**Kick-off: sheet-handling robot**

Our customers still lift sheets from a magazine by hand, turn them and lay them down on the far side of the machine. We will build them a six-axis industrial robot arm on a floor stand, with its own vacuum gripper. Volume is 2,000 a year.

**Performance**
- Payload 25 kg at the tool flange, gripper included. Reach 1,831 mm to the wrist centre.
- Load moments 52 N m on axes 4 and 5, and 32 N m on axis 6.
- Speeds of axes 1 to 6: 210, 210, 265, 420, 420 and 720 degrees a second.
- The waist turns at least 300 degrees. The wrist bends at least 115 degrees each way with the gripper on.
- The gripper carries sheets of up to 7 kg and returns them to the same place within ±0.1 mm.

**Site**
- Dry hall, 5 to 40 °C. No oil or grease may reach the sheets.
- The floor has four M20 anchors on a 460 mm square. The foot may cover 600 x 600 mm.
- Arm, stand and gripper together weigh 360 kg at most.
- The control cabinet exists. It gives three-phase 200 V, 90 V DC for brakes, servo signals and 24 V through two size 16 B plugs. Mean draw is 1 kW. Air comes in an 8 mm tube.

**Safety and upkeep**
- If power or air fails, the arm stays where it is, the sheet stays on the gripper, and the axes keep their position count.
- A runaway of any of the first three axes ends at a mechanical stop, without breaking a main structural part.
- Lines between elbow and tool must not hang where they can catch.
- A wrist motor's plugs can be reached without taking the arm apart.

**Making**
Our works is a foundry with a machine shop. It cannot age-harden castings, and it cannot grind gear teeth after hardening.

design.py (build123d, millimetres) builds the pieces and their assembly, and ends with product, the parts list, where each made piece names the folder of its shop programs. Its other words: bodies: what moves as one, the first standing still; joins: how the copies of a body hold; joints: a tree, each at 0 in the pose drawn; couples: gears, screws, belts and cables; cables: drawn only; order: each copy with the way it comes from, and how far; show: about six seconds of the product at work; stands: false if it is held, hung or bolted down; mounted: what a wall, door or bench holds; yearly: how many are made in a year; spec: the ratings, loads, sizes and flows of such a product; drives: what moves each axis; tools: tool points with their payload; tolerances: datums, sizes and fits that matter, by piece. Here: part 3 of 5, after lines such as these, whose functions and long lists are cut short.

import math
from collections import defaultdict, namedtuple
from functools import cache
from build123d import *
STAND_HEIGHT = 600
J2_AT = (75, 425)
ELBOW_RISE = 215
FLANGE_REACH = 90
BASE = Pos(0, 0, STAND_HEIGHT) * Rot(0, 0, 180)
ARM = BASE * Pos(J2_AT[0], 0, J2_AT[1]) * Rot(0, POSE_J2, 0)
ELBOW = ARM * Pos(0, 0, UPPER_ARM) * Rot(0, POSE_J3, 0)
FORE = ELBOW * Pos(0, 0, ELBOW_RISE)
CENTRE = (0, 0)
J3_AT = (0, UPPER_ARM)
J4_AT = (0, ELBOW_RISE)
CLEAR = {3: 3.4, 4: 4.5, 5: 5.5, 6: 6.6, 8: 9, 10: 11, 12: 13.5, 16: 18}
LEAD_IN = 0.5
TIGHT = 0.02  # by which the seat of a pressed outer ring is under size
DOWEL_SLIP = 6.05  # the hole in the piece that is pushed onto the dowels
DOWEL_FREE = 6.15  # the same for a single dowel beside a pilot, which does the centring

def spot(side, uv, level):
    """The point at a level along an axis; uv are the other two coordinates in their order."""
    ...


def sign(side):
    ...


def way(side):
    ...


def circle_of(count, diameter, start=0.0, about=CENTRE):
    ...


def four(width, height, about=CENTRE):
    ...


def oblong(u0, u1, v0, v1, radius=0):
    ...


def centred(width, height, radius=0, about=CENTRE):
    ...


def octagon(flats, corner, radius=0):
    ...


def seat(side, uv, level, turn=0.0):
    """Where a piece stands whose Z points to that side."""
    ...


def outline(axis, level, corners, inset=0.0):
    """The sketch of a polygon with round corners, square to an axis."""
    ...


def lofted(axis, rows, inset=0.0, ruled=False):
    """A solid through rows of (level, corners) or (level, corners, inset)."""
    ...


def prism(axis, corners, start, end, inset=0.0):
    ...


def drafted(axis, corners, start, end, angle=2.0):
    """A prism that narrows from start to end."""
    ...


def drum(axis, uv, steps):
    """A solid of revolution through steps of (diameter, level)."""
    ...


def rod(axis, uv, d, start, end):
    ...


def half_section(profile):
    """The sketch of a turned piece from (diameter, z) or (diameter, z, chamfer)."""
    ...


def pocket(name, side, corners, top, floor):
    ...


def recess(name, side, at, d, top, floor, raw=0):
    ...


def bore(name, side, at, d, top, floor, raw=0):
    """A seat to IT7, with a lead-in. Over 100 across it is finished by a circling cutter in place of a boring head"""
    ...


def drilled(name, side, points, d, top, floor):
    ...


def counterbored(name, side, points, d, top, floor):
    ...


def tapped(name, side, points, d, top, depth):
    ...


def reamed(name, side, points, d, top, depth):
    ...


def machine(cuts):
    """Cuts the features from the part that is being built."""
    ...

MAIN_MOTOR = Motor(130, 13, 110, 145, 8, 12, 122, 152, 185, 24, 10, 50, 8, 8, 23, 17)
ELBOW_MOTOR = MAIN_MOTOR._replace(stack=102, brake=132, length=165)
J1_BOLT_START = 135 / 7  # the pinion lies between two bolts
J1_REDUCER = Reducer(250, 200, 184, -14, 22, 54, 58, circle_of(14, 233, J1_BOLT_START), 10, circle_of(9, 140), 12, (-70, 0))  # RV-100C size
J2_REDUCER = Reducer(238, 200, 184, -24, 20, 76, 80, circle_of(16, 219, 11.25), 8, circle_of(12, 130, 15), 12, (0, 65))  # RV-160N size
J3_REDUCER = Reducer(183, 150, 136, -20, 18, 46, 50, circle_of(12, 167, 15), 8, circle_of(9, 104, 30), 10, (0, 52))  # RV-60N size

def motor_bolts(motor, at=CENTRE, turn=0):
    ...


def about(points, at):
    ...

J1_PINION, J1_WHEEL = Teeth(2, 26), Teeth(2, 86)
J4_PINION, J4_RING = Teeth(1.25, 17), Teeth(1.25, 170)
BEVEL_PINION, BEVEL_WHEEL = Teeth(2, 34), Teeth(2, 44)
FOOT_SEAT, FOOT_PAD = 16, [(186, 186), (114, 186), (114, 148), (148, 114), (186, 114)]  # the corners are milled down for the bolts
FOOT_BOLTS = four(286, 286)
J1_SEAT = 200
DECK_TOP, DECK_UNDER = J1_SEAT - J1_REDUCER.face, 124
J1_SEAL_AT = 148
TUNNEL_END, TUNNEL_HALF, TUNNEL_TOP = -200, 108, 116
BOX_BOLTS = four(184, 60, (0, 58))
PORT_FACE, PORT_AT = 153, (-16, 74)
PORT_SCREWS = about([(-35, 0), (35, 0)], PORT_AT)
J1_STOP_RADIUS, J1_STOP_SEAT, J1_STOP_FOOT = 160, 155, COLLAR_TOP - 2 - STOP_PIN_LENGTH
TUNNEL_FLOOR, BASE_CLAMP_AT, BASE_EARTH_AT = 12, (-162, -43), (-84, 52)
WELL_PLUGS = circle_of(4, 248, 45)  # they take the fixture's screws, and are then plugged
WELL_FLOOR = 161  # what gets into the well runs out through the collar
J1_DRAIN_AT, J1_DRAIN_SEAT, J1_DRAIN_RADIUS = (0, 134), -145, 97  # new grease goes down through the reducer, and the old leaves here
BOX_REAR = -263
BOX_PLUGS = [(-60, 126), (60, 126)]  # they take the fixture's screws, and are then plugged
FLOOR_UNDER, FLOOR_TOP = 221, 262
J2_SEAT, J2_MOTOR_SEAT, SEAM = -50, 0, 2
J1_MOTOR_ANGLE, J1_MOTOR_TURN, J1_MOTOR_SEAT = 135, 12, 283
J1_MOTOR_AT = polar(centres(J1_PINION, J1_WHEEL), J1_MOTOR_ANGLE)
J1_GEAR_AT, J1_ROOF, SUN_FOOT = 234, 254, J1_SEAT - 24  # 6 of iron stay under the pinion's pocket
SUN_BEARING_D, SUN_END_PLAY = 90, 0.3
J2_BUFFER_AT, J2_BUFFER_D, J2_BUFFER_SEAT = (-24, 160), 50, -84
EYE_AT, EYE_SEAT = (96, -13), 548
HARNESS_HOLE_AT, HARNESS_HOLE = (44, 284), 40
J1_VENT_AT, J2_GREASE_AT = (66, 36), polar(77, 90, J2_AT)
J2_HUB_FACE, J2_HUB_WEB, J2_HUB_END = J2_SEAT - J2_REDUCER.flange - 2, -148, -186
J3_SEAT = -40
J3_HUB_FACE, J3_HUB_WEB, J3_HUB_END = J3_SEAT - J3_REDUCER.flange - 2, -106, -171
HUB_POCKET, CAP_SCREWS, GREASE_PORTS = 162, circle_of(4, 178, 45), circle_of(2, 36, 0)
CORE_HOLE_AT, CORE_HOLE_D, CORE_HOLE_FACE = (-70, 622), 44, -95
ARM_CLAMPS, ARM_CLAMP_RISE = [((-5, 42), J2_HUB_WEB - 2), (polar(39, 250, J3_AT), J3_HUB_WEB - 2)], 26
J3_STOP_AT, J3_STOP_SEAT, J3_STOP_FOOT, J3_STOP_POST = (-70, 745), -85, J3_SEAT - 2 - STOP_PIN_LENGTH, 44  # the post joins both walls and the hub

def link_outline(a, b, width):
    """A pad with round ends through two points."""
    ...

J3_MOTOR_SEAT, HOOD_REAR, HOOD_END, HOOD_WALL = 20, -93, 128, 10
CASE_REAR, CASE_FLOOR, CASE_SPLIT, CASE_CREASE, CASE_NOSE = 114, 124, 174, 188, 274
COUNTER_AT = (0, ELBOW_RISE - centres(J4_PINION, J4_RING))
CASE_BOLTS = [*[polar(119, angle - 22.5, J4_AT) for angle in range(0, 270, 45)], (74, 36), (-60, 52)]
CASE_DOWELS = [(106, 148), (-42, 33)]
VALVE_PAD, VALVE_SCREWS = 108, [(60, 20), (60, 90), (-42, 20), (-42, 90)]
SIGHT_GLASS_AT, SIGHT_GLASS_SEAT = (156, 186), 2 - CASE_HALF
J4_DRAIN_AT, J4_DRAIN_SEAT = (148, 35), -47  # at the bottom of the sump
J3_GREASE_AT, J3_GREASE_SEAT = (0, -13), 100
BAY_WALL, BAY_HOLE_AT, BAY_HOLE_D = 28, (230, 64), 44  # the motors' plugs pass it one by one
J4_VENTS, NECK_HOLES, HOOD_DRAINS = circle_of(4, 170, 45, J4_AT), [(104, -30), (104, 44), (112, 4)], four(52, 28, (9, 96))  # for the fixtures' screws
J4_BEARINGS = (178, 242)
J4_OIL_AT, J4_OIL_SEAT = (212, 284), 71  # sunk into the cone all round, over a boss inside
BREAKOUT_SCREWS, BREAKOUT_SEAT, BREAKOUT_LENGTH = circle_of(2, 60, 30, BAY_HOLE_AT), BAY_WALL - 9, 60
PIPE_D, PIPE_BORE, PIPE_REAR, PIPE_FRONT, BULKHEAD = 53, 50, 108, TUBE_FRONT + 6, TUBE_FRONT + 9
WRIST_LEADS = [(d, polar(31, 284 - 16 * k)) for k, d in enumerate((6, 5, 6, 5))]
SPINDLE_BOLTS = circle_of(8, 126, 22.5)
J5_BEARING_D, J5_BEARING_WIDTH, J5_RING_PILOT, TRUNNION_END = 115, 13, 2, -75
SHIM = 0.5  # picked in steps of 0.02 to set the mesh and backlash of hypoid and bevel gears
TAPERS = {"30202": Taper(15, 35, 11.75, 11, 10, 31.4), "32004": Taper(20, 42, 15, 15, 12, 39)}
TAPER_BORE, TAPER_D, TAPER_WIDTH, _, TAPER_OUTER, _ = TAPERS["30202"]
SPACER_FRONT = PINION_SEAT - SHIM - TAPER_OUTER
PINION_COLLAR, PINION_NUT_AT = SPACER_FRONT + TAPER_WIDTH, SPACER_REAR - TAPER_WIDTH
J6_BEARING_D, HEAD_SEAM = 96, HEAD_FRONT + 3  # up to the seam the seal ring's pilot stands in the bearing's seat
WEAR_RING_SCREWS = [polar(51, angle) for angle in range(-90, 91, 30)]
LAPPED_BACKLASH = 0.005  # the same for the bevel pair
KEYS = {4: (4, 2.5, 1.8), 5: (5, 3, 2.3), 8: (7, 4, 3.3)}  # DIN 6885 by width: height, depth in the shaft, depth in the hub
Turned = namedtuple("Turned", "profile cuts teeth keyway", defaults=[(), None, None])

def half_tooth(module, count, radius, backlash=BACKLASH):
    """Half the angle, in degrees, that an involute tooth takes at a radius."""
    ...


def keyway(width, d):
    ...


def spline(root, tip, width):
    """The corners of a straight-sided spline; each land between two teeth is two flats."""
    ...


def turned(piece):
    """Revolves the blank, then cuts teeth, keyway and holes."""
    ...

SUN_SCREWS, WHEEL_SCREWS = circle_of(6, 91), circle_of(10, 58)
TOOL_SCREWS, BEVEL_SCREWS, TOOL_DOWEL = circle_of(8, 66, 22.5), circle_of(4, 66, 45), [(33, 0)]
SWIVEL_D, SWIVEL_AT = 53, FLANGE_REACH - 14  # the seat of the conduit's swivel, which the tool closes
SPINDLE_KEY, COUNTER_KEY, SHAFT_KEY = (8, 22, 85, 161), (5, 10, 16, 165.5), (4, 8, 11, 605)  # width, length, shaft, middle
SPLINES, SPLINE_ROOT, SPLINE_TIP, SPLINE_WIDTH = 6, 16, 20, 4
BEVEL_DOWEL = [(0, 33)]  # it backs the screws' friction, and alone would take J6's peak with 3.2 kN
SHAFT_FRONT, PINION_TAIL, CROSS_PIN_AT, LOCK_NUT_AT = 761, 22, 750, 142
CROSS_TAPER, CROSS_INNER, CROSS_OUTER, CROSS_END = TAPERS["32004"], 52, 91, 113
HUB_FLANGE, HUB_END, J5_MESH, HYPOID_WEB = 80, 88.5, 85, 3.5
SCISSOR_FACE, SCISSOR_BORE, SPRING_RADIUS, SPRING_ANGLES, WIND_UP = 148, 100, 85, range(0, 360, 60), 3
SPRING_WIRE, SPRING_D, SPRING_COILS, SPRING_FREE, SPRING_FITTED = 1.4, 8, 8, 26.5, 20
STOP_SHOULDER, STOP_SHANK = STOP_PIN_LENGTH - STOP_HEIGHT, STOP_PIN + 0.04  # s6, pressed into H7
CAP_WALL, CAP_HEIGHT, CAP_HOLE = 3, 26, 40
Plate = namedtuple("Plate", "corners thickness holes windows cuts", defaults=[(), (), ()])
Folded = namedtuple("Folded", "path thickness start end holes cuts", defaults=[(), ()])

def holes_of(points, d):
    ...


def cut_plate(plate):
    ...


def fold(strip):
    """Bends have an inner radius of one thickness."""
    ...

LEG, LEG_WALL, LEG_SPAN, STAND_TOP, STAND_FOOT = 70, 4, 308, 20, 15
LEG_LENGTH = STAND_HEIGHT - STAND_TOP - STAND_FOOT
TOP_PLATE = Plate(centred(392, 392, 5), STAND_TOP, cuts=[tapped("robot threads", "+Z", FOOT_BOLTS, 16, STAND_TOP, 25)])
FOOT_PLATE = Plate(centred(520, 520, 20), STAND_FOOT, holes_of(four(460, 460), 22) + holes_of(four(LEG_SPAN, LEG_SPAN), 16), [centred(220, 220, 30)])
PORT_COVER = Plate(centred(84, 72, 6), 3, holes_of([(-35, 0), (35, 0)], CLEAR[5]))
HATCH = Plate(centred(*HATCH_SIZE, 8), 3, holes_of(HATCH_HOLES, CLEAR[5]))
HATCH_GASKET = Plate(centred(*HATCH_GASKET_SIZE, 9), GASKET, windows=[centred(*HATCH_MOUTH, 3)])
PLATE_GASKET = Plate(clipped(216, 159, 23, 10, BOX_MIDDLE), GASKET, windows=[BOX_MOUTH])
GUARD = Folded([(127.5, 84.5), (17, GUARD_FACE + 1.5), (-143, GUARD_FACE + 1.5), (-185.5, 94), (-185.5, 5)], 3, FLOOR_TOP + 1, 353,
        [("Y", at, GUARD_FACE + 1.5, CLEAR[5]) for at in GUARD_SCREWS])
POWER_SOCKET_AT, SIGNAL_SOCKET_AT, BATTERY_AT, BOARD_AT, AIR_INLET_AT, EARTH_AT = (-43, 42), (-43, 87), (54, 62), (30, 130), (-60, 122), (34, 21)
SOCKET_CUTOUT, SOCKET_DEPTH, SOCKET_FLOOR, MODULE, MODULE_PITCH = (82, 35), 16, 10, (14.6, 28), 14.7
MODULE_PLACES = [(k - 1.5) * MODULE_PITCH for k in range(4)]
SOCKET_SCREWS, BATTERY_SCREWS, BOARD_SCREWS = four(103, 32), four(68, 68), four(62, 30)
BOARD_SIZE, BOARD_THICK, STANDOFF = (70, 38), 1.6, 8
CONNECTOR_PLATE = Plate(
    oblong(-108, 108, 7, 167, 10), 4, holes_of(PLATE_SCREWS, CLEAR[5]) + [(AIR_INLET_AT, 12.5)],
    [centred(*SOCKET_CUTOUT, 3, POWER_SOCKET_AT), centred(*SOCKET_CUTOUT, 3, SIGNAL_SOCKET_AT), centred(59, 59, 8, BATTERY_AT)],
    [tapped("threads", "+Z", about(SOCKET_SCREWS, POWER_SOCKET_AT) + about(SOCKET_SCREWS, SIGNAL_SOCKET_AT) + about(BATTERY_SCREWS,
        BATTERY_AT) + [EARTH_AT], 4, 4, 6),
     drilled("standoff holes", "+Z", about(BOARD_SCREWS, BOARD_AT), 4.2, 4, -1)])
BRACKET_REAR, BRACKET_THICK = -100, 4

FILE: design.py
VALVE_DECK, REGULATOR_FACE = VALVE_PAD + BRACKET_THICK, BRACKET_REAR - BRACKET_THICK
MANIFOLD_SCREWS, EJECTOR_SCREWS, REGULATOR_SCREWS = [(10, 14), (10, 96)], [(-72, 14), (-72, 96)], [(14, 30), (96, 30)]
# The bracket is drawn with Z across the elbow, so that its Y is the elbow's Z.
VALVE_BRACKET = Folded([(72, VALVE_PAD + 2), (BRACKET_REAR - 2, VALVE_PAD + 2), (BRACKET_REAR - 2, 14)], BRACKET_THICK, -106, -4,
                       [("Y", (x, -y), VALVE_PAD + 2, CLEAR[6]) for x, y in VALVE_SCREWS],
                       [tapped("valve threads", "+Y", [(x, -y) for x, y in MANIFOLD_SCREWS + EJECTOR_SCREWS], 4, VALVE_DECK, 6),
                        tapped("regulator threads", "-X", [(z, -y) for y, z in REGULATOR_SCREWS], 4, REGULATOR_FACE, 6)])

# The guide on the J4 case's back is drawn likewise. Its grommet stands still, and keeps the tool's lines off the mouth of the turning centre pipe.
CASE_BACK, WASHER_M6 = CASE_REAR + 0.2, (6.4, 12, 1.6)
GUIDE_FOOT, GUIDE_FACE = CASE_BACK - WASHER_M6[2] - CAP_WALL / 2, 96
TUBE_GUIDE = Folded([(GUIDE_FOOT, 292), (GUIDE_FOOT, 262), (GUIDE_FACE, 247), (GUIDE_FACE, ELBOW_RISE - 25)], CAP_WALL, -70, 70,
                    [*[("X", (z, -y), GUIDE_FOOT, CLEAR[6]) for y, z in J4_VENTS[:2]], ("X", (ELBOW_RISE, 0), GUIDE_FACE, CAP_HOLE)])

BLOCK_SIZE, BLOCK_THICK, BLOCK_AT, GRIPPER_DROP = (110, 94), 17, FLANGE_REACH - 3, 206
RAIL, RAIL_LENGTH, RAIL_SPAN, RAIL_BOLT_SPAN, CUP_SPAN = 30, 400, 84, 44, (160, 300)
RAIL_SEAT = 9.5  # the screws' heads bear on the profile's core
RAIL_AT = BLOCK_AT + GRIPPER_DROP + BLOCK_THICK
CHEEK_SCREWS, SWITCH_SCREWS, CHEEK_CLAMP_AT = four(GRIPPER_DROP, 76), [(-14, -20), (78, -20)], (-70, 0)
CHEEK = Plate(centred(GRIPPER_DROP + BLOCK_THICK, BLOCK_SIZE[0], 2), 6, holes_of(CHEEK_SCREWS, CLEAR[6]),
        cuts=[tapped("switch threads", "+Z", SWITCH_SCREWS, 4, 6, 8), tapped("clamp thread", "+Z", [CHEEK_CLAMP_AT], 6, 6, 9)])
CUP_BAR = Plate(centred(CUP_SPAN[0] + 30, RAIL, 4), 10, cuts=[tapped("rail threads", "+Z", [(-RAIL_SPAN / 2, 0), (RAIL_SPAN / 2, 0)], 6, 10, 13),
                                                             tapped("cup threads", "+Z", [(-CUP_SPAN[0] / 2, 0), (CUP_SPAN[0] / 2, 0)], 10, 10, 14)])
HOLD_DOWN = Folded([(-80, 106), (-57, 106), (-57, 1.5), (57, 1.5), (57, 106), (80, 106)], 3, -80, 80,
        [("Y", at, 1.5, CLEAR[6]) for at in four(RAIL_SPAN, RAIL_BOLT_SPAN)])
BLOCK_CUTS = [
    recess("tube way", "-Z", CENTRE, 50, 0, BLOCK_THICK + 0.5),
    bore("flange pilot", "-Z", CENTRE, 85, 0, 3, 50),
    drilled("flange screw holes", "-Z", TOOL_SCREWS, CLEAR[5], 3, BLOCK_THICK + 0.5),
    reamed("dowel hole", "-Z", TOOL_DOWEL, DOWEL_SLIP, 3, 8),
    tapped("rail threads", "+Z", four(RAIL_SPAN, RAIL_BOLT_SPAN), 6, BLOCK_THICK, 10),
    *[tapped("cheek threads", side, [(-38, BLOCK_THICK / 2), (38, BLOCK_THICK / 2)], 6, sign(side) * BLOCK_SIZE[1] / 2, 14) for side in ("+Y", "-Y")],
]
RAIL_SLOT = [(15, -14), (15, -4), (13, -4), (13, -8), (10.5, -8), (6, -3.5), (6, 3.5), (10.5, 8), (13, 8), (13, 4), (15, 4), (15, 14)]  # 30 x 30 profile, slot 8
RAIL_SECTION = RAIL_SLOT + [(-v, u) for u, v in RAIL_SLOT] + [(-u, -v) for u, v in RAIL_SLOT] + [(v, -u) for u, v in RAIL_SLOT]
RAIL_CUTS = [counterbored("head seats", "-Y", [(0, s * CUP_SPAN[1] / 2) for s in (1, -1)], 11, -RAIL / 2, RAIL_SEAT - RAIL / 2),
             drilled("screw holes", "-Y", [(0, s * span / 2) for s in (1, -1) for span in (RAIL_BOLT_SPAN, CUP_SPAN[1])], CLEAR[6], -RAIL / 2, 7)]
WEAR_RING = Turned([(48, 0), (112, 0), (112, 3, 0.5), (48, 3, 1.5)],
                   [drilled("screw holes", "+Z", WEAR_RING_SCREWS, CLEAR[3], 3, -0.2),
                       pocket("gap for the trunnion", "+Z", oblong(-62, -20, -60, 60, 6), 3, -0.3)])


def make_stand_top():
    return cut_plate(TOP_PLATE)


def make_stand_foot():
    return cut_plate(FOOT_PLATE)

def make_stand_leg():
    with BuildPart() as leg:
        with BuildSketch():
            RectangleRounded(LEG, LEG, 2 * LEG_WALL)
            RectangleRounded(LEG - 2 * LEG_WALL, LEG - 2 * LEG_WALL, LEG_WALL, mode=Mode.SUBTRACT)
        extrude(amount=LEG_LENGTH)
    return leg.part


def make_port_cover():
    return cut_plate(PORT_COVER)


def make_forearm_cover():
    return cut_plate(HATCH)


def make_forearm_gasket():
    return cut_plate(HATCH_GASKET)


def make_connector_gasket():
    return cut_plate(PLATE_GASKET)


def make_tube_guide():
    return fold(TUBE_GUIDE)


def make_turret_guard():
    return fold(GUARD)


def make_connector_plate():
    return cut_plate(CONNECTOR_PLATE)


def make_battery_board():
    return cut_plate(Plate(centred(*BOARD_SIZE), BOARD_THICK, holes_of(BOARD_SCREWS, 3.2)))


def make_valve_bracket():
    return fold(VALVE_BRACKET)


def make_gripper_block():
    with BuildPart() as block:
        Box(*BLOCK_SIZE, BLOCK_THICK, align=(Align.CENTER, Align.CENTER, Align.MIN))
        machine(BLOCK_CUTS)
    return block.part


def make_gripper_cheek():
    return cut_plate(CHEEK)


def make_gripper_beam():
    with BuildPart() as rail:
        with BuildSketch():
            Polygon(*RAIL_SECTION, align=None)
        extrude(amount=RAIL_LENGTH / 2, both=True)
        machine(RAIL_CUTS)
    return rail.part


def make_cup_bar():
    return cut_plate(CUP_BAR)


def make_hold_down():
    return fold(HOLD_DOWN)


def make_wear_ring():
    return turned(WEAR_RING)


# ---------------------------------------------------------------- bought parts
CAP_HEAD = {3: (5.5, 2.5), 4: (7, 3), 5: (8.5, 4), 6: (10, 5), 8: (13, 6), 10: (16, 8), 12: (18, 10), 16: (24, 14)}
BUTTON_HEAD = {3: (5.7, 2), 4: (7.6, 2.5), 5: (9.5, 3), 6: (10.5, 4), 8: (14, 5)}
# bore, outside, width, diameter at which the rings part
BEARINGS = {"6201": (12, 32, 10, 18.4), "6902": (15, 28, 7, 19.16), "6814": (70, SUN_BEARING_D, 10, 78), "7917": (85, 120, 18, 100),
            "SX011818": (90, J5_BEARING_D, J5_BEARING_WIDTH, 102), "RA8008": (80, J6_BEARING_D, 8, 87)}
INPUT_GEAR_END = 90
PLUG_NUT = {23: 9, 17: 8, 12: 7, 8: 5}  # how far each size of plug is screwed onto its socket
SLEEVE_D, BUNDLE_D = 30, 27  # the arm's harness in its sleeve, and bare
WAIST_BUNDLE_D, WAIST_CLAMP_RISE = 30, 32  # the seven lines that pass J1, packed tight
TOOL_BUNDLE_D, TOOL_CLAMP_RISE = 22, 40  # the gripper's four tubes and its sensor's lead
LEAD_CLAMP_RISE, LEAD_CLAMP_TURN = 18, 30


def hexagon(flats):
    return [(*corner, 0) for corner in circle_of(6, flats / math.cos(math.pi / 6))]


def make_screw(kind, d, length):
    head, key = (CAP_HEAD if kind == "Cap" else BUTTON_HEAD)[d]
    lead = min(0.12 * d, 0.6)
    shape = {"Cap": [(d, 0), (head, 0), (head, d, 0.1 * d), (0, d)],
             "Button": [(d, 0), (head, 0), (head, 0.08 * d), (0.9 * head, 0.22 * d), (0.68 * head, 0.42 * d), (0.4 * head, 0.55 * d), (0, 0.55 * d)],
             "Countersunk": [(d, -0.62 * d), (2.24 * d, 0), (0, 0)]}[kind]
    with BuildPart() as screw:
        revolve(half_section([(0, -length), (d, -length, lead), *shape]), Axis.Z)
        extrude(outline("Z", shape[-1][1], hexagon(key)), (0.55 if kind == "Cap" else 0.33) * d, dir=(0, 0, -1), mode=Mode.SUBTRACT)
    return screw.part


def make_set_screw(length, point):
    with BuildPart() as screw:
        revolve(half_section([(0, -length), (6, -length, point), (6, 0), (0, 0)]), Axis.Z)
        extrude(outline("Z", 0, hexagon(3)), 3, dir=(0, 0, -1), mode=Mode.SUBTRACT)
    return screw.part


def make_ring(inner, outer, width):
    return turned(Turned([(inner, 0), (outer, 0), (outer, width), (inner, width)]))


def make_inner_ring(size):
    inner, _, width, parting = BEARINGS[size]
    return make_ring(inner, parting, width)


def make_outer_ring(size):
    _, outer, width, parting = BEARINGS[size]
    return turned(Turned([(parting + 0.1, 0), (outer, 0, 0.3), (outer, width, 0.3), (parting + 0.1, width)]))


def taper_race(t, z):
    """The diameter over the rollers, from the inner ring's back."""
    return t.rollers - 0.4 * z


def make_taper_inner_ring(size):
    t = TAPERS[size]
    return turned(Turned([(t.bore, 0, 0.5), (t.bore + 10, 0), (taper_race(t, 1), 1), (taper_race(t, t.inner), t.inner), (t.bore, t.inner)]))


def make_taper_outer_ring(size):
    t = TAPERS[size]
    start = t.width - t.outer
    return turned(Turned([(taper_race(t, start) + 0.1, start), (t.d, start, 0.2), (t.d, t.width, 0.5), (taper_race(t, t.width) + 0.1, t.width)]))


def make_lip_seal(shaft, outer, width):
    """Drawn free: the rubber jacket is over size, and the lip under size."""
    rim, jacket, lip = outer - (outer - shaft) / 4, outer + 0.3, shaft - 0.5
    return turned(Turned([(shaft + 1, 0), (jacket, 0, 0.3), (jacket, width), (rim, width), (rim, width / 4), (shaft + 3, width / 4),
            (shaft + 3, 0.85 * width), (lip, 0.85 * width), (lip, 0.6 * width)]))


def make_o_ring(inner, cord):
    with BuildPart() as ring:
        Torus((inner + cord) / 2, cord / 2)
    return ring.part


def make_dowel(d, length):
    """Ground to m6."""
    return turned(Turned([(0, 0), (d + 0.01, 0, d / 10), (d + 0.01, length, d / 10), (0, length)]))


def make_key(width, length):
    with BuildPart() as key:
        with BuildSketch(Plane.YZ):
            SlotOverall(length, width, rotation=90)
        extrude(amount=KEYS[width][0])
    return key.part


def fitted_key(width, d, start, end):
    return prism("Z", oblong(0, d / 2 + KEYS[width][0] - KEYS[width][1], -width / 2, width / 2), start, end)


def motor_o_ring(motor):
    return motor.pilot + 2, 2.5 if motor.flange > 100 else 1.5


def motor_section(motor, inset=0.0):
    return octagon(motor.flange - 2 - 2 * inset, 0.29 * (motor.flange - 2 * inset), motor.flange / 26)


def power_socket(motor):
    return Vector(0.64 * motor.flange, 0, -motor.stack / 2 if motor.flange > 100 else 12 - motor.stack)


def encoder_socket(motor):
    return Vector(0.58 * motor.flange, 0, -(motor.brake + motor.length) / 2 + 2)


def plug_outlet(d):
    """Where the lead leaves a plug, from the end of its socket."""
    return Vector(1.5 * d, 0, d / 2 + 1)


def make_angled_plug(d):
    """Keyed, with a coupling nut; its outlet can be turned to any side."""
    outlet = plug_outlet(d)
    with BuildPart() as plug:
        revolve(half_section([(d, -PLUG_NUT[d]), (d + 3, -PLUG_NUT[d], 0.5), (d + 3, 0), (d + 1, 0), (d + 1, d + 1, d / 5), (0, d + 1), (0, 0), (d, 0)]), Axis.Z)
        add(drum("X", (0, outlet.Z), [(0.85 * d, 0), (0.85 * d, outlet.X - 2), (0.7 * d, outlet.X)]))
    return plug.part


def make_stator(motor):
    inner, cord = motor_o_ring(motor)
    journal, gap = motor.shaft + 4.1, 0.6 * motor.flange
    with BuildPart() as stator:
        extrude(outline("Z", 0, octagon(motor.flange, motor.corner)), motor.plate, dir=(0, 0, -1))
        extrude(outline("Z", 0, motor_section(motor)), motor.stack, dir=(0, 0, -1))
        add(drum("Z", CENTRE, [(motor.pilot - 0.03, 0), (motor.pilot - 0.03, 3), (motor.pilot - 1, 3.5)]))
        add(rod("X", (0, power_socket(motor).Z), motor.power, 0.4 * motor.flange, power_socket(motor).X))
        add(drum("Z", CENTRE, [(journal, 4), (journal, -motor.plate), (gap, -motor.plate), (gap, -motor.stack)]), mode=Mode.SUBTRACT)
        revolve(half_section([(inner - 0.2, 0), (inner + 2.6 * cord, 0), (inner + 2.6 * cord, -0.8 * cord), (inner - 0.2, -0.8 * cord)]), Axis.Z,
                mode=Mode.SUBTRACT)
        add([rod("Z", at, CLEAR[motor.screw], 1, -motor.plate - 1) for at in motor_bolts(motor)], mode=Mode.SUBTRACT)
    return stator.part


def make_rotor(motor):
    journal, magnets = motor.shaft + 4, 0.6 * motor.flange - 1
    with BuildPart() as rotor:
        revolve(half_section([(0, -motor.brake - 8), (journal, -motor.brake - 8), (journal, 3 - motor.stack), (magnets, 3 - motor.stack),
                (magnets, -motor.plate - 3), (journal, -motor.plate - 3),
                              (journal, motor.collar), (motor.shaft - 0.02, motor.collar), (motor.shaft - 0.02, motor.shaft_end, 0.5),
                                  (0, motor.shaft_end)]), Axis.Z)
        add(fitted_key(motor.key, motor.shaft, motor.collar + 1.5, motor.shaft_end - 1.5))
        add(rod("Z", CENTRE, motor.tip_screw, motor.shaft_end - 3 * motor.tip_screw, motor.shaft_end), mode=Mode.SUBTRACT)
    return rotor.part


def make_brake(motor):
    with BuildPart() as brake:
        extrude(outline("Z", -motor.stack, motor_section(motor, 0.5)), motor.brake - motor.stack, dir=(0, 0, -1))
        add(rod("Z", CENTRE, motor.shaft + 4.1, -motor.stack, -motor.brake), mode=Mode.SUBTRACT)
    return brake.part


def make_encoder(motor):
    f, shoulder = motor.flange, 4 - motor.length
    with BuildPart() as encoder:
        add(lofted("Z", [(-motor.brake, octagon(0.97 * f, 0.28 * f, 0.1 * f)), (shoulder + 4, octagon(0.93 * f, 0.27 * f, 0.2 * f)),
                (shoulder, octagon(0.84 * f, 0.245 * f, 0.2 * f))], ruled=True))
        add(drum("Z", CENTRE, [(0.68 * f, shoulder), (0.62 * f, -motor.length)]))
        add(rod("X", (0, encoder_socket(motor).Z), motor.signal, 0.3 * f, encoder_socket(motor).X))
        add(drafted("Z", oblong(0.2 * f, 0.48 * f, -f / 9, f / 9, f / 30), -motor.brake, -motor.length, 3))
        add(rod("Z", CENTRE, 0.6 * f, -motor.brake, -motor.brake - 12), mode=Mode.SUBTRACT)
        add([rod("Z", at, 0.05 * f, shoulder - 1, shoulder + 5) for at in circle_of(4, 0.76 * f, 45)], mode=Mode.SUBTRACT)
    return encoder.part


def case_screw_seat(r):
    return r.flange - (9 if r.case_screw == 8 else 0)


def make_reducer_case(r):
    body = r.body - 0.03
    with BuildPart() as case:
        revolve(half_section([(r.output + 0.1, r.inner), (body, r.inner, 1), (body, -9), (r.body - 5, -9), (r.body - 5, -5), (body, -5), (body, 0),
                (r.outside, 0, 0.5),
                              (r.outside, r.flange, 0.5), (r.body, r.flange), (r.body, r.end, 1), (r.output + 0.1, r.end)]), Axis.Z)
        add([drum("Z", at, [(CLEAR[r.case_screw], 0), (CLEAR[r.case_screw], case_screw_seat(r)), (13.6, case_screw_seat(r)), (13.6, r.flange + 1)])
                for at in r.case_bolts], mode=Mode.SUBTRACT)
    return case.part


def make_reducer_carrier(r):
    middle = [(64, r.face), (64, 25), (82, 25), (82, 24), (SUN_BEARING_D, 24), (SUN_BEARING_D, r.inner, LEAD_IN)] if r is J1_REDUCER else [(24, r.face), (24, 12), (42, 12),
            (42, r.inner)]
    with BuildPart() as carrier:
        revolve(half_section([(r.output - 0.03, r.inner), (r.output - 0.03, r.face, 0.5), *middle]), Axis.Z)
        add([rod("Z", at, r.output_screw, r.face - 21, r.face) for at in r.output_bolts], mode=Mode.SUBTRACT)
        add(rod("Z", r.dowel, 6, r.face - 9, r.face), mode=Mode.SUBTRACT)
    return carrier.part


def make_sun_gear():
    foot = SUN_FOOT - J1_GEAR_AT
    return turned(Turned([(63, foot), (70.01, foot, 0.5), (70.01, foot + 10), (76, foot + 10), (76, foot + 12), (87, foot + 12), (87, -10), (103, -10), (103, 0), (75.98, 0),
            (75.98, 20, 0.5), (70.01, 20), (70.01, 30, 0.5), (63, 30)],
                         [counterbored("threads", "+Z", SUN_SCREWS, 5, 0, -10)]))


def make_input_gear():
    m = MAIN_MOTOR
    with BuildPart() as gear:
        revolve(half_section([(m.shaft, m.collar, 0.5), (40, m.collar), (40, 58, 2), (22, 58), (22, INPUT_GEAR_END, 1), (9, INPUT_GEAR_END),
                (9, m.shaft_end + 1), (m.shaft, m.shaft_end + 1)]), Axis.Z)
        add(prism("Z", keyway(m.key, m.shaft), m.collar, m.shaft_end + 1), mode=Mode.SUBTRACT)
    return gear.part


# The hypoid sets: 60 and 2 teeth, offset 21, mean normal module 0.84, depth 1.9, pressure angle 20, spiral angles 54 (wheel) and 83 (pinion).
def make_hypoid_wheel(height):
    """Wheel and pinion are drawn as their pitch cones, without teeth"""
    return turned(Turned([(48, 0, 0.4), (100, 0, 0.5), (100, height), (72, height + 0.6), (72, HYPOID_WEB), (48, HYPOID_WEB)],
            [counterbored("screw holes", "+Z", WHEEL_SCREWS, CLEAR[5], HYPOID_WEB, 0)]))


def make_hypoid_pinion():
    tail = SHAFT_FRONT - PINION_TAIL
    return turned(Turned([(0, tail), (11.01, tail, 0.5), (11.01, SHAFT_FRONT), (TAPER_BORE, SHAFT_FRONT, 0.5), (TAPER_BORE, SPACER_FRONT),
                          (TAPER_BORE + 0.01, SPACER_FRONT), (TAPER_BORE + 0.01, PINION_COLLAR), (20, PINION_COLLAR), (20, 832), (15, 838), (15.4, 842),
                          (12.6, 860), (0, 860)], [counterbored("cross pin hole", "+X", [(0, CROSS_PIN_AT)], 3, 6, -6)]))


BEVEL_FACE = 9


def bevel_gear(teeth, mate, back, bore_d):
    """A straight bevel gear with its apex at the origin; back is the rest of the blank's profile."""
    m, count = teeth
    cone = math.atan2(count, mate.count)
    toe = 1 - BEVEL_FACE / (m * math.hypot(count, mate.count) / 2)
    virtual = count / math.cos(cone)

    def heel(height):
        return m * count / 2 + height * math.cos(cone), m * mate.count / 2 - height * math.sin(cone)

    flank = [(*heel(h * m), half_tooth(m, virtual, m * (virtual / 2 + h), LAPPED_BACKLASH) / math.cos(cone)) for h in (-1.5, -1, -0.5, 0, 0.5, 1)]
    section = [Vector(r, hand * r * math.sin(math.radians(angle)), z) for hand in (-1, 1) for r, z, angle in flank[::-hand]]
    tooth = Solid.make_loft([Wire.make_polygon([p * k for p in section]) for k in (toe + 0.004, 0.996)], True)
    (r, z), (r_back, z_back) = heel(-1.25 * m), heel(-2 * m)
    with BuildPart() as gear:
        revolve(half_section([(bore_d, z_back * toe), (2 * r_back * toe, z_back * toe), (2 * r * toe, z * toe), (2 * r, z), (2 * r_back, z_back),
                *back]), Axis.Z)
        with PolarLocations(0, count):
            add(tooth)
    return gear.part


def make_bevel_wheel():
    with BuildPart() as wheel:
        add(bevel_gear(BEVEL_WHEEL, BEVEL_PINION, [(83, 50), (85, 51), (85, 56), (55, 56, 0.5)], 55))
        add([rod("Z", at, 5, 45, 56) for at in BEVEL_SCREWS] + [rod("Z", at, DOWEL_FREE, 48, 56) for at in BEVEL_DOWEL], mode=Mode.SUBTRACT)
    return wheel.part


def make_bevel_pinion():
    journal, end = CROSS_OUTER - 0.5, CROSS_END - 0.3
    with BuildPart() as pinion:
        add(bevel_gear(BEVEL_PINION, BEVEL_WHEEL, [(56, 49), (28, 49), (28, CROSS_INNER - SHIM), (20.01, CROSS_INNER - SHIM), (20.01, journal, 0.5), (0, journal)], 0))
        add(prism("Z", spline(SPLINE_ROOT + TIGHT, SPLINE_TIP - 0.1, SPLINE_WIDTH + TIGHT), journal - 1, end)
            & drum("Z", CENTRE, [(SPLINE_TIP, journal - 1), (SPLINE_TIP, end - 1), (SPLINE_ROOT - 1, end)]))
        add(rod("Z", CENTRE, 8, end - 17, end), mode=Mode.SUBTRACT)
    return pinion.part


def make_lock_nut(d, outside, width, slot):
    with BuildPart() as nut:
        revolve(half_section([(d, 0), (outside, 0, width / 16), (outside, width, width / 5), (d, width)]), Axis.Z)
        with PolarLocations(outside / 2, 4):
            Box(slot - 1, slot, 3 * width, mode=Mode.SUBTRACT)
    return nut.part


def make_eye_bolt():
    with BuildPart() as eye:
        revolve(half_section([(0, -17), (10, -17, 0.6), (10, 0), (25, 0), (25, 3), (14, 8), (0, 8)]), Axis.Z)
        with Locations((0, 0, 23)):
            Torus(17.5, 5, rotation=(90, 0, 0))
    return eye.part


def make_ring_buffer():
    return turned(Turned([(13, 0), (J2_BUFFER_D, 0), (J2_BUFFER_D, 31, 3), (20, 31), (20, 19), (13, 19)]))


def make_core_plug():
    return turned(Turned([(0, 0), (CORE_HOLE_D - 4, 0), (CORE_HOLE_D - 4, -6), (CORE_HOLE_D + 0.8, -6, 0.6), (CORE_HOLE_D + 0.8, 0), (52, 0),
            (52, 2, 1), (0, 2)]))


def make_grommet():
    return turned(Turned([(SLEEVE_D, -CAP_WALL - 3, 1), (CAP_HOLE + 3, -CAP_WALL - 3, 2), (CAP_HOLE + 3, -CAP_WALL), (CAP_HOLE, -CAP_WALL), (CAP_HOLE, 0),
            (50, 0), (50, 5, 2), (SLEEVE_D, 5, 1.5)]))


def make_harness_bush():
    return turned(Turned([(SLEEVE_D, -12, 1), (HARNESS_HOLE + 0.8, -12, 0.8), (HARNESS_HOLE + 0.8, 0), (46, 0), (46, 3, 1), (SLEEVE_D, 3, 1)]))


def make_pipe_bush():
    return turned(Turned([(PIPE_D - 1.2, 0, 1), (77.4, 0, 1), (77.4, 12), (PIPE_D - 1.2, 12)], [counterbored("lead hole", "+Z", [at], d, 12, 0) for d, at in WRIST_LEADS]))


def make_harness_clamp(bundle, rise, stud=8):
    """A rubber-lined clamp on a stud with a lock nut."""
    with BuildPart() as clamp:
        extrude(outline("Z", 0, hexagon(10)), 5, dir=(0, 0, 1))
        add(drum("Z", CENTRE, [(6, -stud), (6, 0), (8, 0), (8, rise)]))
        add(rod("Y", (0, rise), bundle + 6, -6, 6))
        add(rod("Y", (0, rise), bundle, -7, 7), mode=Mode.SUBTRACT)
    return clamp.part


def make_hex_fitting(d, length, flats, height, bore_d=0):
    with BuildPart() as fitting:
        extrude(outline("Z", 0, hexagon(flats)), height, dir=(0, 0, 1))
        if length:
            add(rod("Z", CENTRE, d, -length, 0))
        if bore_d:
            Hole(bore_d / 2)
    return fitting.part


def make_panel_unit(flange, body, inside, outside, screws, hollow, wall=3):
    """A socket or a case that goes through the connector plate."""
    with BuildPart() as unit:
        extrude(outline("Z", 0, centred(*flange, 4)), 4, dir=(0, 0, 1))
        extrude(outline("Z", -inside, centred(*body, 8)), inside + outside, dir=(0, 0, 1))
        extrude(outline("Z", outside, centred(*body, 8), wall), hollow, dir=(0, 0, -1), mode=Mode.SUBTRACT)
        with Locations(*screws):
            Hole(CLEAR[4] / 2)
    return unit.part


def make_socket():
    with BuildPart() as socket:
        add(make_panel_unit((113, 43), [size - 1 for size in SOCKET_CUTOUT], SOCKET_DEPTH, SOCKET_FLOOR + 14, SOCKET_SCREWS, 14, wall=1.5))
        add(prism("Z", centred(4 * MODULE_PITCH, MODULE[1] + 0.1), -SOCKET_DEPTH, SOCKET_FLOOR), mode=Mode.SUBTRACT)
    return socket.part


def make_contact_module():
    """Its collar stops on the socket's back, and two sprung arms catch in front."""
    (width, height), edge, back = MODULE, MODULE[1] / 2, -SOCKET_DEPTH
    with BuildPart() as module:
        extrude(outline("Z", back, centred(width, height)), SOCKET_DEPTH + SOCKET_FLOOR + 4, dir=(0, 0, 1))
        extrude(outline("Z", back, centred(width, height + 4)), 4, dir=(0, 0, -1))
        for s in (1, -1):
            add(prism("X", [(s * edge, SOCKET_FLOOR, 0), (s * (edge + 0.6), SOCKET_FLOOR, 0), (s * edge, SOCKET_FLOOR + 3, 0)], -width / 2, width / 2))
            add(prism("X", oblong(s * (edge - 2.4), s * (edge - 1.2), back + 6, SOCKET_FLOOR + 4), -width, width), mode=Mode.SUBTRACT)
    return module.part


def make_battery_case():
    return make_panel_unit((78, 78), (58, 58), 48, 18, BATTERY_SCREWS, 1)


def make_harness_breakout():
    """The trunks' cores run on unbroken, and are parted here into one lead for each plug."""
    with BuildPart() as breakout:
        add(prism("Y", link_outline(*BREAKOUT_SCREWS, 14), BREAKOUT_SEAT, BREAKOUT_SEAT - 4))
        add(drum("Y", BAY_HOLE_AT, [(48, BREAKOUT_SEAT), (48, BREAKOUT_SEAT - 30), (38, BREAKOUT_SEAT - 40), (38, BREAKOUT_SEAT - BREAKOUT_LENGTH)]))
        add([rod("Y", at, CLEAR[5], BREAKOUT_SEAT, BREAKOUT_SEAT - 4) for at in BREAKOUT_SCREWS], mode=Mode.SUBTRACT)
    return breakout.part


VALVE_PORTS = [(x, 62) for x in (-19, 0, 19, 38)]
VALVE_PORT_TOP, EJECTOR_PLUG_AT = VALVE_DECK + 56, (-113, VALVE_DECK + 46)


def make_valve_manifold():
    with BuildPart() as manifold:
        add(prism("Z", oblong(-30, 49, 8, 102, 3), VALVE_DECK, VALVE_DECK + 4))
        add(prism("Z", oblong(-30, 49, 22, 88, 2), VALVE_DECK, VALVE_DECK + 22))
        for x, y in VALVE_PORTS:
            add(prism("Z", oblong(x - 8.5, x + 8.5, 20, 90, 2), VALVE_DECK + 22, VALVE_DECK + 44))
            add([rod("Z", (x, v), 13, VALVE_DECK + 44, VALVE_PORT_TOP) for v in (y, y + 17)])
        with Locations(*[(*at, VALVE_DECK) for at in MANIFOLD_SCREWS]):
            Hole(CLEAR[4] / 2)
    return manifold.part


def make_vacuum_ejector():
    with BuildPart() as ejector:
        add(prism("Z", oblong(-92, -52, 8, 102, 3), VALVE_DECK, VALVE_DECK + 4))
        add(prism("Z", oblong(-112, -52, 28, 82, 4), VALVE_DECK, VALVE_DECK + 34))
        add(prism("Z", oblong(-130, -96, 34, 76, 4), VALVE_DECK + 24, VALVE_DECK + 58))
        add(rod("Y", EJECTOR_PLUG_AT, 6, 34, 28))
        add([rod("Z", (-68, y), 14, VALVE_DECK + 34, VALVE_DECK + 48) for y in (42, 66)])
        with Locations(*[(*at, VALVE_DECK) for at in EJECTOR_SCREWS]):
            Hole(CLEAR[4] / 2)
    return ejector.part


def make_filter_regulator():
    face = REGULATOR_FACE
    with BuildPart() as regulator:
        add(prism("X", oblong(8, 102, 16, 44, 3), face, face - 4))
        add(prism("Z", oblong(face - 52, face, 28, 82, 6), -24, 56))
        add(drum("Z", (face - 28, 55), [(22, 56), (22, 64), (34, 64), (31, 94)]))
        add([rod("X", at, CLEAR[4], face, face - 4) for at in REGULATOR_SCREWS], mode=Mode.SUBTRACT)
    return regulator.part


def make_vacuum_switch():
    with BuildPart() as switch:
        extrude(outline("Z", 0, link_outline(*SWITCH_SCREWS, 14)), 4, dir=(0, 0, 1))
        extrude(outline("Z", 0, oblong(-7, 71, -38, -2, 4)), 32, dir=(0, 0, 1))
        with Locations(*SWITCH_SCREWS):
            Hole(CLEAR[4] / 2)
    return switch.part


CUP_STEM, STEM_PORT, STEM_STOP, STEM_STROKE = 92, 14, 22, 12


def make_cup_stem():
    with BuildPart() as stem:
        revolve(half_section([(0, -10), (10, -10, 0.6), (10, 0), (16, 0), (16, 56), (10.05, 56), (10.05, 50), (12.05, 50), (12.05, STEM_STOP),
                              (4, STEM_STOP), (4, STEM_PORT - 4), (0, STEM_PORT - 4)]), Axis.Z)
        extrude(outline("Z", 0, hexagon(19)), 6, dir=(0, 0, 1))
        add(rod("X", (0, STEM_PORT), 12, 4, 20))
        add(rod("X", (0, STEM_PORT), 3, 0, 20), mode=Mode.SUBTRACT)
    return stem.part


def make_cup_plunger():
    """Run out by the stem's spring. Its nipple's collar stands behind the cup's neck."""
    top = STEM_STOP + STEM_STROKE
    return turned(Turned([(4, top), (12, top), (12, 50), (10, 50), (10, CUP_STEM - 8), (18, CUP_STEM - 8), (18, CUP_STEM), (8, CUP_STEM),
                          (8, CUP_STEM + 7), (12.5, CUP_STEM + 7), (12.5, CUP_STEM + 8), (7.5, CUP_STEM + 11), (4, CUP_STEM + 11)]))


def make_suction_cup():
    return turned(Turned([(7.7, 0), (20, 0), (22, 6), (44, 9), (30, 13), (50, 20), (47, 20), (25, 13), (36, 9.5), (14, 7), (7.7, 7)]))


def make_swivel_housing():
    return turned(Turned([(48.2, 0), (SWIVEL_D - 0.1, 0, 0.5), (SWIVEL_D - 0.1, 13.9), (48.2, 13.9), (48.2, 9.1), (50.7, 9.1), (50.7, 4.9), (48.2, 4.9)]))


def make_swivel_insert():
    """Its rib lies in a groove of the corrugated conduit."""
    return turned(Turned([(44, 0), (48, 0), (48, 5), (50.5, 5), (50.5, 9), (48, 9), (48, 13), (44, 13), (44, 8), (41, 8), (41, 6), (44, 6)]))


# ---------------------------------------------------------------- putting it together
# Cap screws are of class 12.9. In the aluminium links they are tightened to what the casting bears: M4 2.5 N m, M5 5, M6 7, M8 25.
# Screws that clamp metal get thread lock, and thread sealant where the hole opens into oil or grease. The dowelled joints of J4 case, forearm and wrist,
# the reducers' output faces, the cable tube's flange, the port cover and the connector box close metal to metal on anaerobic sealant, whose film is not drawn
PLACES, BODIES, JOINS, GROUPS = defaultdict(list), defaultdict(list, base=[]), [], []
HOME = Location()


def point(frame, *at):
    return [round(v, 4) for v in (frame * Pos(*at)).position]


def direction(frame, vector):
    return [round(v, 6) for v in (frame * Pos(vector)).position - frame.position]


class Bench:
    """A sub-assembly: places copies in its frame, and notes the way by which each goes in."""

    def __init__(self, name, frame, body):
        self.name, self.frame, self.body, self.steps = name, frame, body, []

    def place(self, piece, where=HOME, body=None):
        PLACES[piece].append(self.frame * where)
        copy = f"{piece}-{len(PLACES[piece])}"
        BODIES[body or self.body].append(copy)
        return copy

    def step(self, copies, side, travel):
        self.steps.append({"put": copies, "from": direction(self.frame, way(side)), "travel": travel} if self.steps else {"put": copies})
        return copies

    def put(self, piece, where=HOME, side="+Z", travel=150, body=None, **joins):
        copy = self.place(piece, where, body)
        JOINS.extend([copy, other, kind] for kind, other in joins.items())
        return self.step([copy], side, travel)[0]

    def many(self, piece, side, points, level, travel=100, body=None, turn=0, **joins):
        copies = [self.place(piece, seat(side, at, level, turn), body) for at in points]
        JOINS.extend([copy, other, kind] for kind, other in joins.items() for copy in copies)
        return self.step(copies, side, travel)

    def from_the_flanks(self, piece, side, points, level, lift):
        """For places under an overhang: in from the robot's left or right, then along the hole."""
        for flank in ("+Y", "-Y"):
            copies = [self.place(piece, seat(side, at, level)) for at in points if spot(side, at, 0).Y * sign(flank) > 0]
            self.steps.append({"put": copies, "path": [direction(self.frame, way(side) * lift), direction(self.frame, way(flank) * 300)]})

    def bearing(self, size, where, side, travel, inner_body, outer_body, shaft=None, housing=None):
        """shaft, housing: what a ring is pressed on or into; the other rings slide in and are clamped endwise."""
        rings = [self.place(f"Bearing {size} inner ring", where, inner_body), self.place(f"Bearing {size} outer ring", where, outer_body)]
        JOINS.extend([ring, other, "press"] for ring, other in zip(rings, (shaft, housing)) if other)
        self.step(rings, side, travel)

    def mount(self, other, side="+Z", travel=300):
        GROUPS.append({"group": other.name, "steps": other.steps})
        self.step(["@" + other.name], side, travel)


def meshing(driver, driver_at, driver_turn, follower, follower_at):
    """The angle at which a gear's teeth lie in the gaps of its mate."""
    line = math.degrees(math.atan2(follower_at[1] - driver_at[1], follower_at[0] - driver_at[0]))
    return line + 180 + (180 - (driver_turn - line) * driver.count) / follower.count


def opposite(side):
    return {"+": "-", "-": "+"}[side[0]] + side[1]


def fit_motor(bench, joint, size, motor, side, at, level, gear, gear_turn, plug_turn, encoder_turn, travel=260, screws=None):
    """A motor gets its gear on the bench, and goes on over an O-ring. Its shaft points to `side`."""
    unit, rotor = Bench(f"{joint} motor", bench.frame, bench.body), f"{joint} rotor"
    case, shaft, cap = (seat(side, at, level, turn) for turn in (plug_turn, gear_turn, encoder_turn))
    SOCKETS[joint] = [(d, Plane(where * Pos(tip_at))) for d, where, tip_at in ((motor.power, case, power_socket(motor)), (motor.signal, cap, encoder_socket(motor)))]
    unit.step([unit.place(f"{size} motor stator", case), unit.place(f"{size} motor rotor", shaft, rotor), unit.place(f"{size} motor brake", case),
            unit.place(f"{size} motor encoder", cap)], side, 0)
    unit.put(gear, shaft, side, 60, rotor)
    end = level + sign(side) * (motor.shaft_end + 0.3)
    if "input" in gear:
        unit.many("Cap screw M8x60", side, [at], level + sign(side) * INPUT_GEAR_END, body=rotor)
    else:
        retain(unit, motor.tip_screw, side, at, end, rotor)
    inner, cord = motor_o_ring(motor)
    unit.put(f"O ring {inner}", case * Pos(0, 0, -0.4 * cord), side, 120)
    bench.mount(unit, opposite(side), travel)
    bench.many(screws or ("Cap screw M8x25" if motor.screw == 8 else "Cap screw M4x16"), opposite(side), motor_bolts(motor, at, plug_turn),
            level - sign(side) * motor.plate, travel)


END_WASHERS = {4: (4.3, 15, 1), 8: (8.4, 30, 1.5)}
SOCKETS, PLUGS = {}, defaultdict(list)


def plug_in(bench, joint, *outlets):
    """A motor's power and encoder plugs, with their outlets turned these ways; notes where each lead leaves."""
    for (d, socket), outlet in zip(SOCKETS[joint], outlets):
        axis = socket.x_dir
        where = Plane(socket.origin, x_dir=axis.cross(Vector(outlet)).cross(axis), z_dir=axis).location
        bench.steps.append({"put": [bench.place(f"Motor plug M{d}", where)], "from": direction(bench.frame, axis), "travel": PLUG_NUT[d] + 4})
        PLUGS[joint].append(where * Pos(plug_outlet(d)))


def retain(bench, d, side, at, level, body):
    """Washer and axial screw on a shaft's end."""
    bench.many(f"End washer M{d}", side, [at], level, 40, body)
    bench.many(f"End screw M{d} with thread lock", side, [at], level + sign(side) * END_WASHERS[d][2], 40, body)


def close_ports(bench, side, points, level):
    bench.many("Seal washer M6", side, points, level, 60)
    bench.many("Port bolt", side, points, level + sign(side), 60)


def bolt_link(bench, screw, side, points, level, travel):
    """M6 screws whose heads would bear on cast aluminium go on washers."""
    bench.many("Washer M6", side, points, level, travel)
    bench.many(screw, side, points, level + sign(side) * WASHER_M6[2], travel)


def fit_stop(bench, side, at, level, casting):
    pin = bench.put("Stop pin", seat(side, at, level), side, press=casting)
    bench.put("Stop buffer", seat(side, at, level + sign(side) * STOP_SHOULDER), side, press=pin)


def fit_key(bench, key, where, body):
    width, length, d, middle = key
    copy = bench.place(f"Key {width}x{length}", where * Pos(d / 2 - KEYS[width][1], 0, middle), body)
    bench.steps.append({"put": [copy], "from": direction(bench.frame * where, Vector(1, 0, 0)), "travel": 120})
    return copy

def fit_reducer(bench, joint, r, side, at, level, carrier_body, carrier_frame, carrier_at, screws):
    """A reducer gets its O-ring and its dowel on the bench, with the carrier's back on the anvil."""
    where, unit = seat(side, at, level), Bench(f"{joint} reducer", bench.frame, bench.body)
    unit.step([unit.place(f"{joint} reducer case", where * Rot(0, 0, J1_CASE_TURN if r is J1_REDUCER else 0)),
            unit.place(f"{joint} reducer carrier", where, carrier_body)], side, 0)
    unit.put(f"O ring {r.body - 5}", where * Pos(0, 0, -7), opposite(side), 30)
    unit.frame = carrier_frame
    unit.many("Dowel 6x16", side, about([r.dowel], carrier_at), level + sign(side) * (r.face - 9), body=carrier_body, press=f"{joint} reducer carrier-1")
    bench.mount(unit, side, 120)
    bench.many(screws, side, about(r.case_bolts, at), level + sign(side) * case_screw_seat(r))


J1_CASE_TURN = -2 * J1_BOLT_START  # the reducer hangs upside down

# Waist: built on the turret, from below
centre_gear = Bench("centre gear", BASE, "J1 centre gear")
centre_gear.put("J1 sun gear", Pos(0, 0, J1_GEAR_AT))
centre_gear.put("J1 centre gear", Pos(0, 0, J1_GEAR_AT))
centre_gear.many("Countersunk screw M5x25", "+Z", SUN_SCREWS, J1_GEAR_AT + 15.8)
# A sleeve presses on each inner ring, with the centre gear lying on a ring anvil.
centre_gear.bearing("6814", Pos(0, 0, J1_ROOF), "+Z", 60, "J1 centre gear", "turret", "J1 sun gear-1")
centre_gear.bearing("6814", Pos(0, 0, SUN_FOOT), "-Z", 60, "J1 centre gear", "base", "J1 sun gear-1")

foot = Bench("foot", BASE, "base")
foot.put("Base")
fit_stop(foot, "+Z", (J1_STOP_RADIUS, 0), J1_STOP_FOOT, "Base-1")
foot.put("Cable tube", Pos(0, 0, DECK_TOP - 5), press="Base-1")
foot.put("Lip seal 200", seat("-Z", CENTRE, J1_SEAL_AT + 10), press="Base-1")  # its lip faces down, to the grease
foot.many("Set screw M6x6", "+Z", WELL_PLUGS, WELL_FLOOR)
foot.many("Seal washer M10", "-Y", [J1_DRAIN_AT], J1_DRAIN_SEAT)
foot.many("Grease bolt", "-Y", [J1_DRAIN_AT], J1_DRAIN_SEAT - 1.5)
foot.steps.append({"put": [foot.place("Waist harness clamp", seat("+Z", BASE_CLAMP_AT, TUNNEL_FLOOR, 90))],
                   "path": [direction(BASE, Vector(0, 0, 12)), direction(BASE, Vector(-120, 0, 0))]})
foot.many("Earth lug", "-Z", [BASE_EARTH_AT], DECK_UNDER - 2, 140)
foot.many("Earth screw", "-Z", [BASE_EARTH_AT], DECK_UNDER - 4, 140)

waist = Bench("waist", BASE, "turret")
waist.put("Turret")
waist.put("Lip seal 60", seat("-Z", CENTRE, J1_ROOF + 20), "-Z", press="Turret-1")
waist.mount(centre_gear, "-Z", 120)
fit_reducer(waist, "J1", J1_REDUCER, "-Z", CENTRE, J1_SEAT, "base", BASE, CENTRE, "Cap screw M10x35")
waist.mount(foot, "-Z", 200)
waist.many("Cap screw M12x35", "-Z", J1_REDUCER.output_bolts, DECK_UNDER, 180, "base")

robot = Bench("robot", BASE, "base")
robot.put("Stand foot", Pos(0, 0, -STAND_HEIGHT))
legs = robot.many("Stand leg", "+Z", four(LEG_SPAN, LEG_SPAN), STAND_FOOT - STAND_HEIGHT, weld="Stand foot-1")  # MIG fillet welds
robot.put("Stand top", Pos(0, 0, -STAND_TOP))
JOINS.extend([leg, "Stand top-1", "weld"] for leg in legs)
robot.mount(waist)
robot.from_the_flanks("Washer M16", "+Z", FOOT_BOLTS, FOOT_SEAT, 20)
robot.from_the_flanks("Cap screw M16x40", "+Z", FOOT_BOLTS, FOOT_SEAT + 3, 60)
robot.put("Port cover", seat("+Y", PORT_AT, PORT_FACE), "+Y")
robot.many("Bright button screw M5x10", "+Y", PORT_SCREWS, PORT_FACE + 3)
robot.put("Connector box", side="-X")
robot.many("Set screw M6x6", "-X", BOX_PLUGS, TUNNEL_END - 9)
robot.many("Cap screw M6x20", "-X", BOX_BOLTS, TUNNEL_END - 8)

PANEL = BOX_REAR - CONNECTOR_PLATE.thickness
panel = Bench("connector panel", BASE, "base")
panel.put("Connector plate", seat("+X", CENTRE, PANEL))
panel.step([panel.place("Standoff", seat("+X", at, PANEL)) for at in about(BOARD_SCREWS, BOARD_AT)], "-X", 30)
JOINS.extend([copy, "Connector plate-1", "press"] for copy in panel.steps[-1]["put"])  # self-clinching, drawn without their serrated heads
panel.put("Battery board", seat("+X", BOARD_AT, PANEL + STANDOFF), "+X")
panel.many("Button screw M3x8", "+X", about(BOARD_SCREWS, BOARD_AT), PANEL + STANDOFF + BOARD_THICK)
for unit_name, unit_at, unit_screws in (("Power socket", POWER_SOCKET_AT, SOCKET_SCREWS), ("Signal socket", SIGNAL_SOCKET_AT, SOCKET_SCREWS),
        ("Backup battery case", BATTERY_AT, BATTERY_SCREWS)):
    panel.put(unit_name, seat("-X", unit_at, PANEL), "-X")
    panel.many("Button screw M4x8", "-X", about(unit_screws, unit_at), PANEL - 4)
panel.put("Air inlet", seat("-X", AIR_INLET_AT, PANEL), "-X")
panel.many("Inlet nut", "+X", [AIR_INLET_AT], BOX_REAR)
panel.many("Earth lug", "+X", [EARTH_AT], BOX_REAR)
panel.many("Earth screw", "+X", [EARTH_AT], BOX_REAR + 2)
for socket_name, (socket_y, socket_z) in (("Power socket-1", POWER_SOCKET_AT), ("Signal socket-1", SIGNAL_SOCKET_AT)):
    for module_y in MODULE_PLACES:
        panel.put("Contact module", seat("-X", (socket_y + module_y, socket_z), PANEL), "+X", 60, snap=socket_name)

robot.body = "turret"
close_ports(robot, "+Z", [J1_VENT_AT], FLOOR_TOP - 2)
close_ports(robot, "+Y", [J2_GREASE_AT], J2_MOTOR_SEAT)
fit_motor(robot, "J1", "Main", MAIN_MOTOR, "-Z", J1_MOTOR_AT, J1_MOTOR_SEAT, "J1 pinion", meshing(J1_WHEEL, CENTRE, 0, J1_PINION, J1_MOTOR_AT),
        J1_MOTOR_TURN, J1_MOTOR_TURN + 180, 360, screws="Cap screw M8x22")

# Shoulder and upper arm
fit_reducer(robot, "J2", J2_REDUCER, "-Y", J2_AT, J2_SEAT, "upper arm", ARM, CENTRE, "Cap screw M8x25")
arm = Bench("upper arm", ARM, "upper arm")
arm.put("Upper arm")
arm.put("Lip seal 200", seat("-Y", CENTRE, J2_HUB_FACE - 1), "+Y", press="Upper arm-1")
arm.put("Lip seal 150", seat("-Y", J3_AT, J3_HUB_FACE - 1), "+Y", press="Upper arm-1")
arm.put("Core plug", seat("+Y", CORE_HOLE_AT, CORE_HOLE_FACE), "+Y", press="Upper arm-1")
arm.put("Ring buffer", seat("+Y", J2_BUFFER_AT, J2_BUFFER_SEAT), "+Y")
arm.many("Cap screw M12x35", "+Y", [J2_BUFFER_AT], J2_BUFFER_SEAT + 19)
fit_stop(arm, "+Y", J3_STOP_AT, J3_STOP_FOOT, "Upper arm-1")
robot.frame, robot.body = ARM, "upper arm"
robot.mount(arm, "-Y", 220)
robot.many("Cap screw M12x35", "-Y", J2_REDUCER.output_bolts, J2_HUB_WEB)
robot.frame, robot.body = BASE, "turret"
fit_motor(robot, "J2", "Main", MAIN_MOTOR, "-Y", J2_AT, J2_MOTOR_SEAT, "J2 input gear", 0, 270, 180, 300)
robot.put("Lifting eye", Pos(*EYE_AT, EYE_SEAT), travel=60)
robot.frame, robot.body = ARM, "upper arm"
PLACES["J2 reducer carrier"][0] = ARM * seat("-Y", CENTRE, J2_SEAT)

# Elbow
elbow = Bench("elbow", ELBOW, "elbow")
elbow.put("Elbow casing")
elbow.put("Lip seal 80", seat("+X", J4_AT, CASE_REAR + 1), "+X", press="Elbow casing-1")
elbow.many("Set screw M6x6", "-X", J4_VENTS[2:3], CASE_REAR + 2)  # with thread sealant, as are the clamps' studs
elbow.many("Lead clamp", "-X", J4_VENTS[3:], CASE_BACK, turn=LEAD_CLAMP_TURN)
elbow.put("Oil sight glass", seat("-Y", SIGHT_GLASS_AT, SIGHT_GLASS_SEAT), "-Y")
close_ports(elbow, "-Y", [J4_DRAIN_AT], J4_DRAIN_SEAT)
close_ports(elbow, "+Z", [J3_GREASE_AT], J3_GREASE_SEAT)
elbow.bearing("6201", seat("+X", COUNTER_AT, 121), "+X", 100, "J4 countershaft", "elbow", None, "Elbow casing-1")
fit_reducer(elbow, "J3", J3_REDUCER, "-Y", CENTRE, J3_SEAT, "upper arm", ARM, J3_AT, "Cap screw M8x30")
PLACES["J3 reducer carrier"][0] = ARM * seat("-Y", J3_AT, J3_SEAT)
fit_motor(elbow, "J3", "Elbow", ELBOW_MOTOR, "-Y", CENTRE, J3_MOTOR_SEAT, "J3 input gear", 0, 0, 0)
robot.mount(elbow, "+Y", 120)
robot.many("Cap screw M10x35", "-Y", about(J3_REDUCER.output_bolts, J3_AT), J3_HUB_WEB, 120)
for clamp_at, clamp_web in ARM_CLAMPS:
    robot.many("Arm harness clamp", "-Y", [clamp_at], clamp_web)
for hub_at, hub_web in ((CENTRE, J2_HUB_WEB), (J3_AT, J3_HUB_WEB)):
    close_ports(robot, "-Y", about(GREASE_PORTS, hub_at), hub_web - 2)

# Forearm, spindle and J4 gears
spindle = Bench("spindle", FORE, "forearm")
spindle.put("Forearm")
spindle.put("J4 spindle", seat("+X", CENTRE, 0), "-X")
spindle.many("Cap screw M6x25", "-X", SPINDLE_BOLTS, 283, 220)

COUNTER_TURN = meshing(J4_RING, J4_AT, 0, J4_PINION, COUNTER_AT)
COUNTER = seat("+X", COUNTER_AT, 0, COUNTER_TURN)
counter = Bench("countershaft", ELBOW, "J4 countershaft")
counter.put("J4 countershaft", COUNTER)
JOINS.append([fit_key(counter, COUNTER_KEY, COUNTER, None), "J4 countershaft-1", "press"])
counter.put("J4 first gear", COUNTER, "+X", press="J4 countershaft-1")
counter.bearing("6201", seat("+X", COUNTER_AT, CASE_SPLIT), "+X", 60, "J4 countershaft", "elbow", "J4 countershaft-1")

roll = Bench("J4 unit", ELBOW, "elbow")
roll.put("J4 housing")
roll.bearing("7917", seat("+X", J4_AT, J4_BEARINGS[1]), "+X", 100, "forearm", "elbow", "J4 spindle-1", "J4 housing-1")
roll.put("Lip seal 95", seat("-X", J4_AT, CASE_NOSE - 0.5), "+X", press="J4 housing-1")
roll.mount(spindle, "+X", 220)
roll.put("Spindle spacer", seat("+X", J4_AT, 0), "-X", body="forearm")
roll.bearing("7917", seat("+X", J4_AT, J4_BEARINGS[0]), "-X", 100, "forearm", "elbow", None, "J4 housing-1")
roll.mount(counter, "-X", 100)
JOINS.append([fit_key(roll, SPINDLE_KEY, seat("+X", J4_AT, 0), "forearm"), "J4 spindle-1", "press"])
roll.put("J4 ring gear", seat("+X", J4_AT, 0), "-X", body="forearm")
ALONG_J4 = seat("+X", J4_AT, 0)
roll.put("Scissor bush", ALONG_J4, "-X", body="forearm")
roll.step([roll.place("Scissor spring", ALONG_J4 * Rot(0, 0, angle) * seat("+Y", (SPRING_RADIUS, SCISSOR_FACE), -SPRING_FITTED / 2), "forearm")
           for angle in SPRING_ANGLES], "-X", 60)
roll.put("J4 scissor gear", ALONG_J4, "-X", body="forearm")  # wound up by a taper pin through the winding holes as it enters the mesh
roll.put("Lock nut", seat("-X", J4_AT, LOCK_NUT_AT), "-X", body="forearm")
robot.frame, robot.body = ELBOW, "elbow"
robot.many("Dowel 6x16", "+X", CASE_DOWELS, CASE_SPLIT - 9, press="Elbow casing-1")
robot.mount(roll, "+X", 100)
robot.from_the_flanks("Washer M6", "+X", CASE_BOLTS, CASE_CREASE - 1, 80)
robot.from_the_flanks("Cap screw M6x30", "+X", CASE_BOLTS, CASE_CREASE - 1 + WASHER_M6[2], 80)
close_ports(robot, "+Y", [J4_OIL_AT], J4_OIL_SEAT)
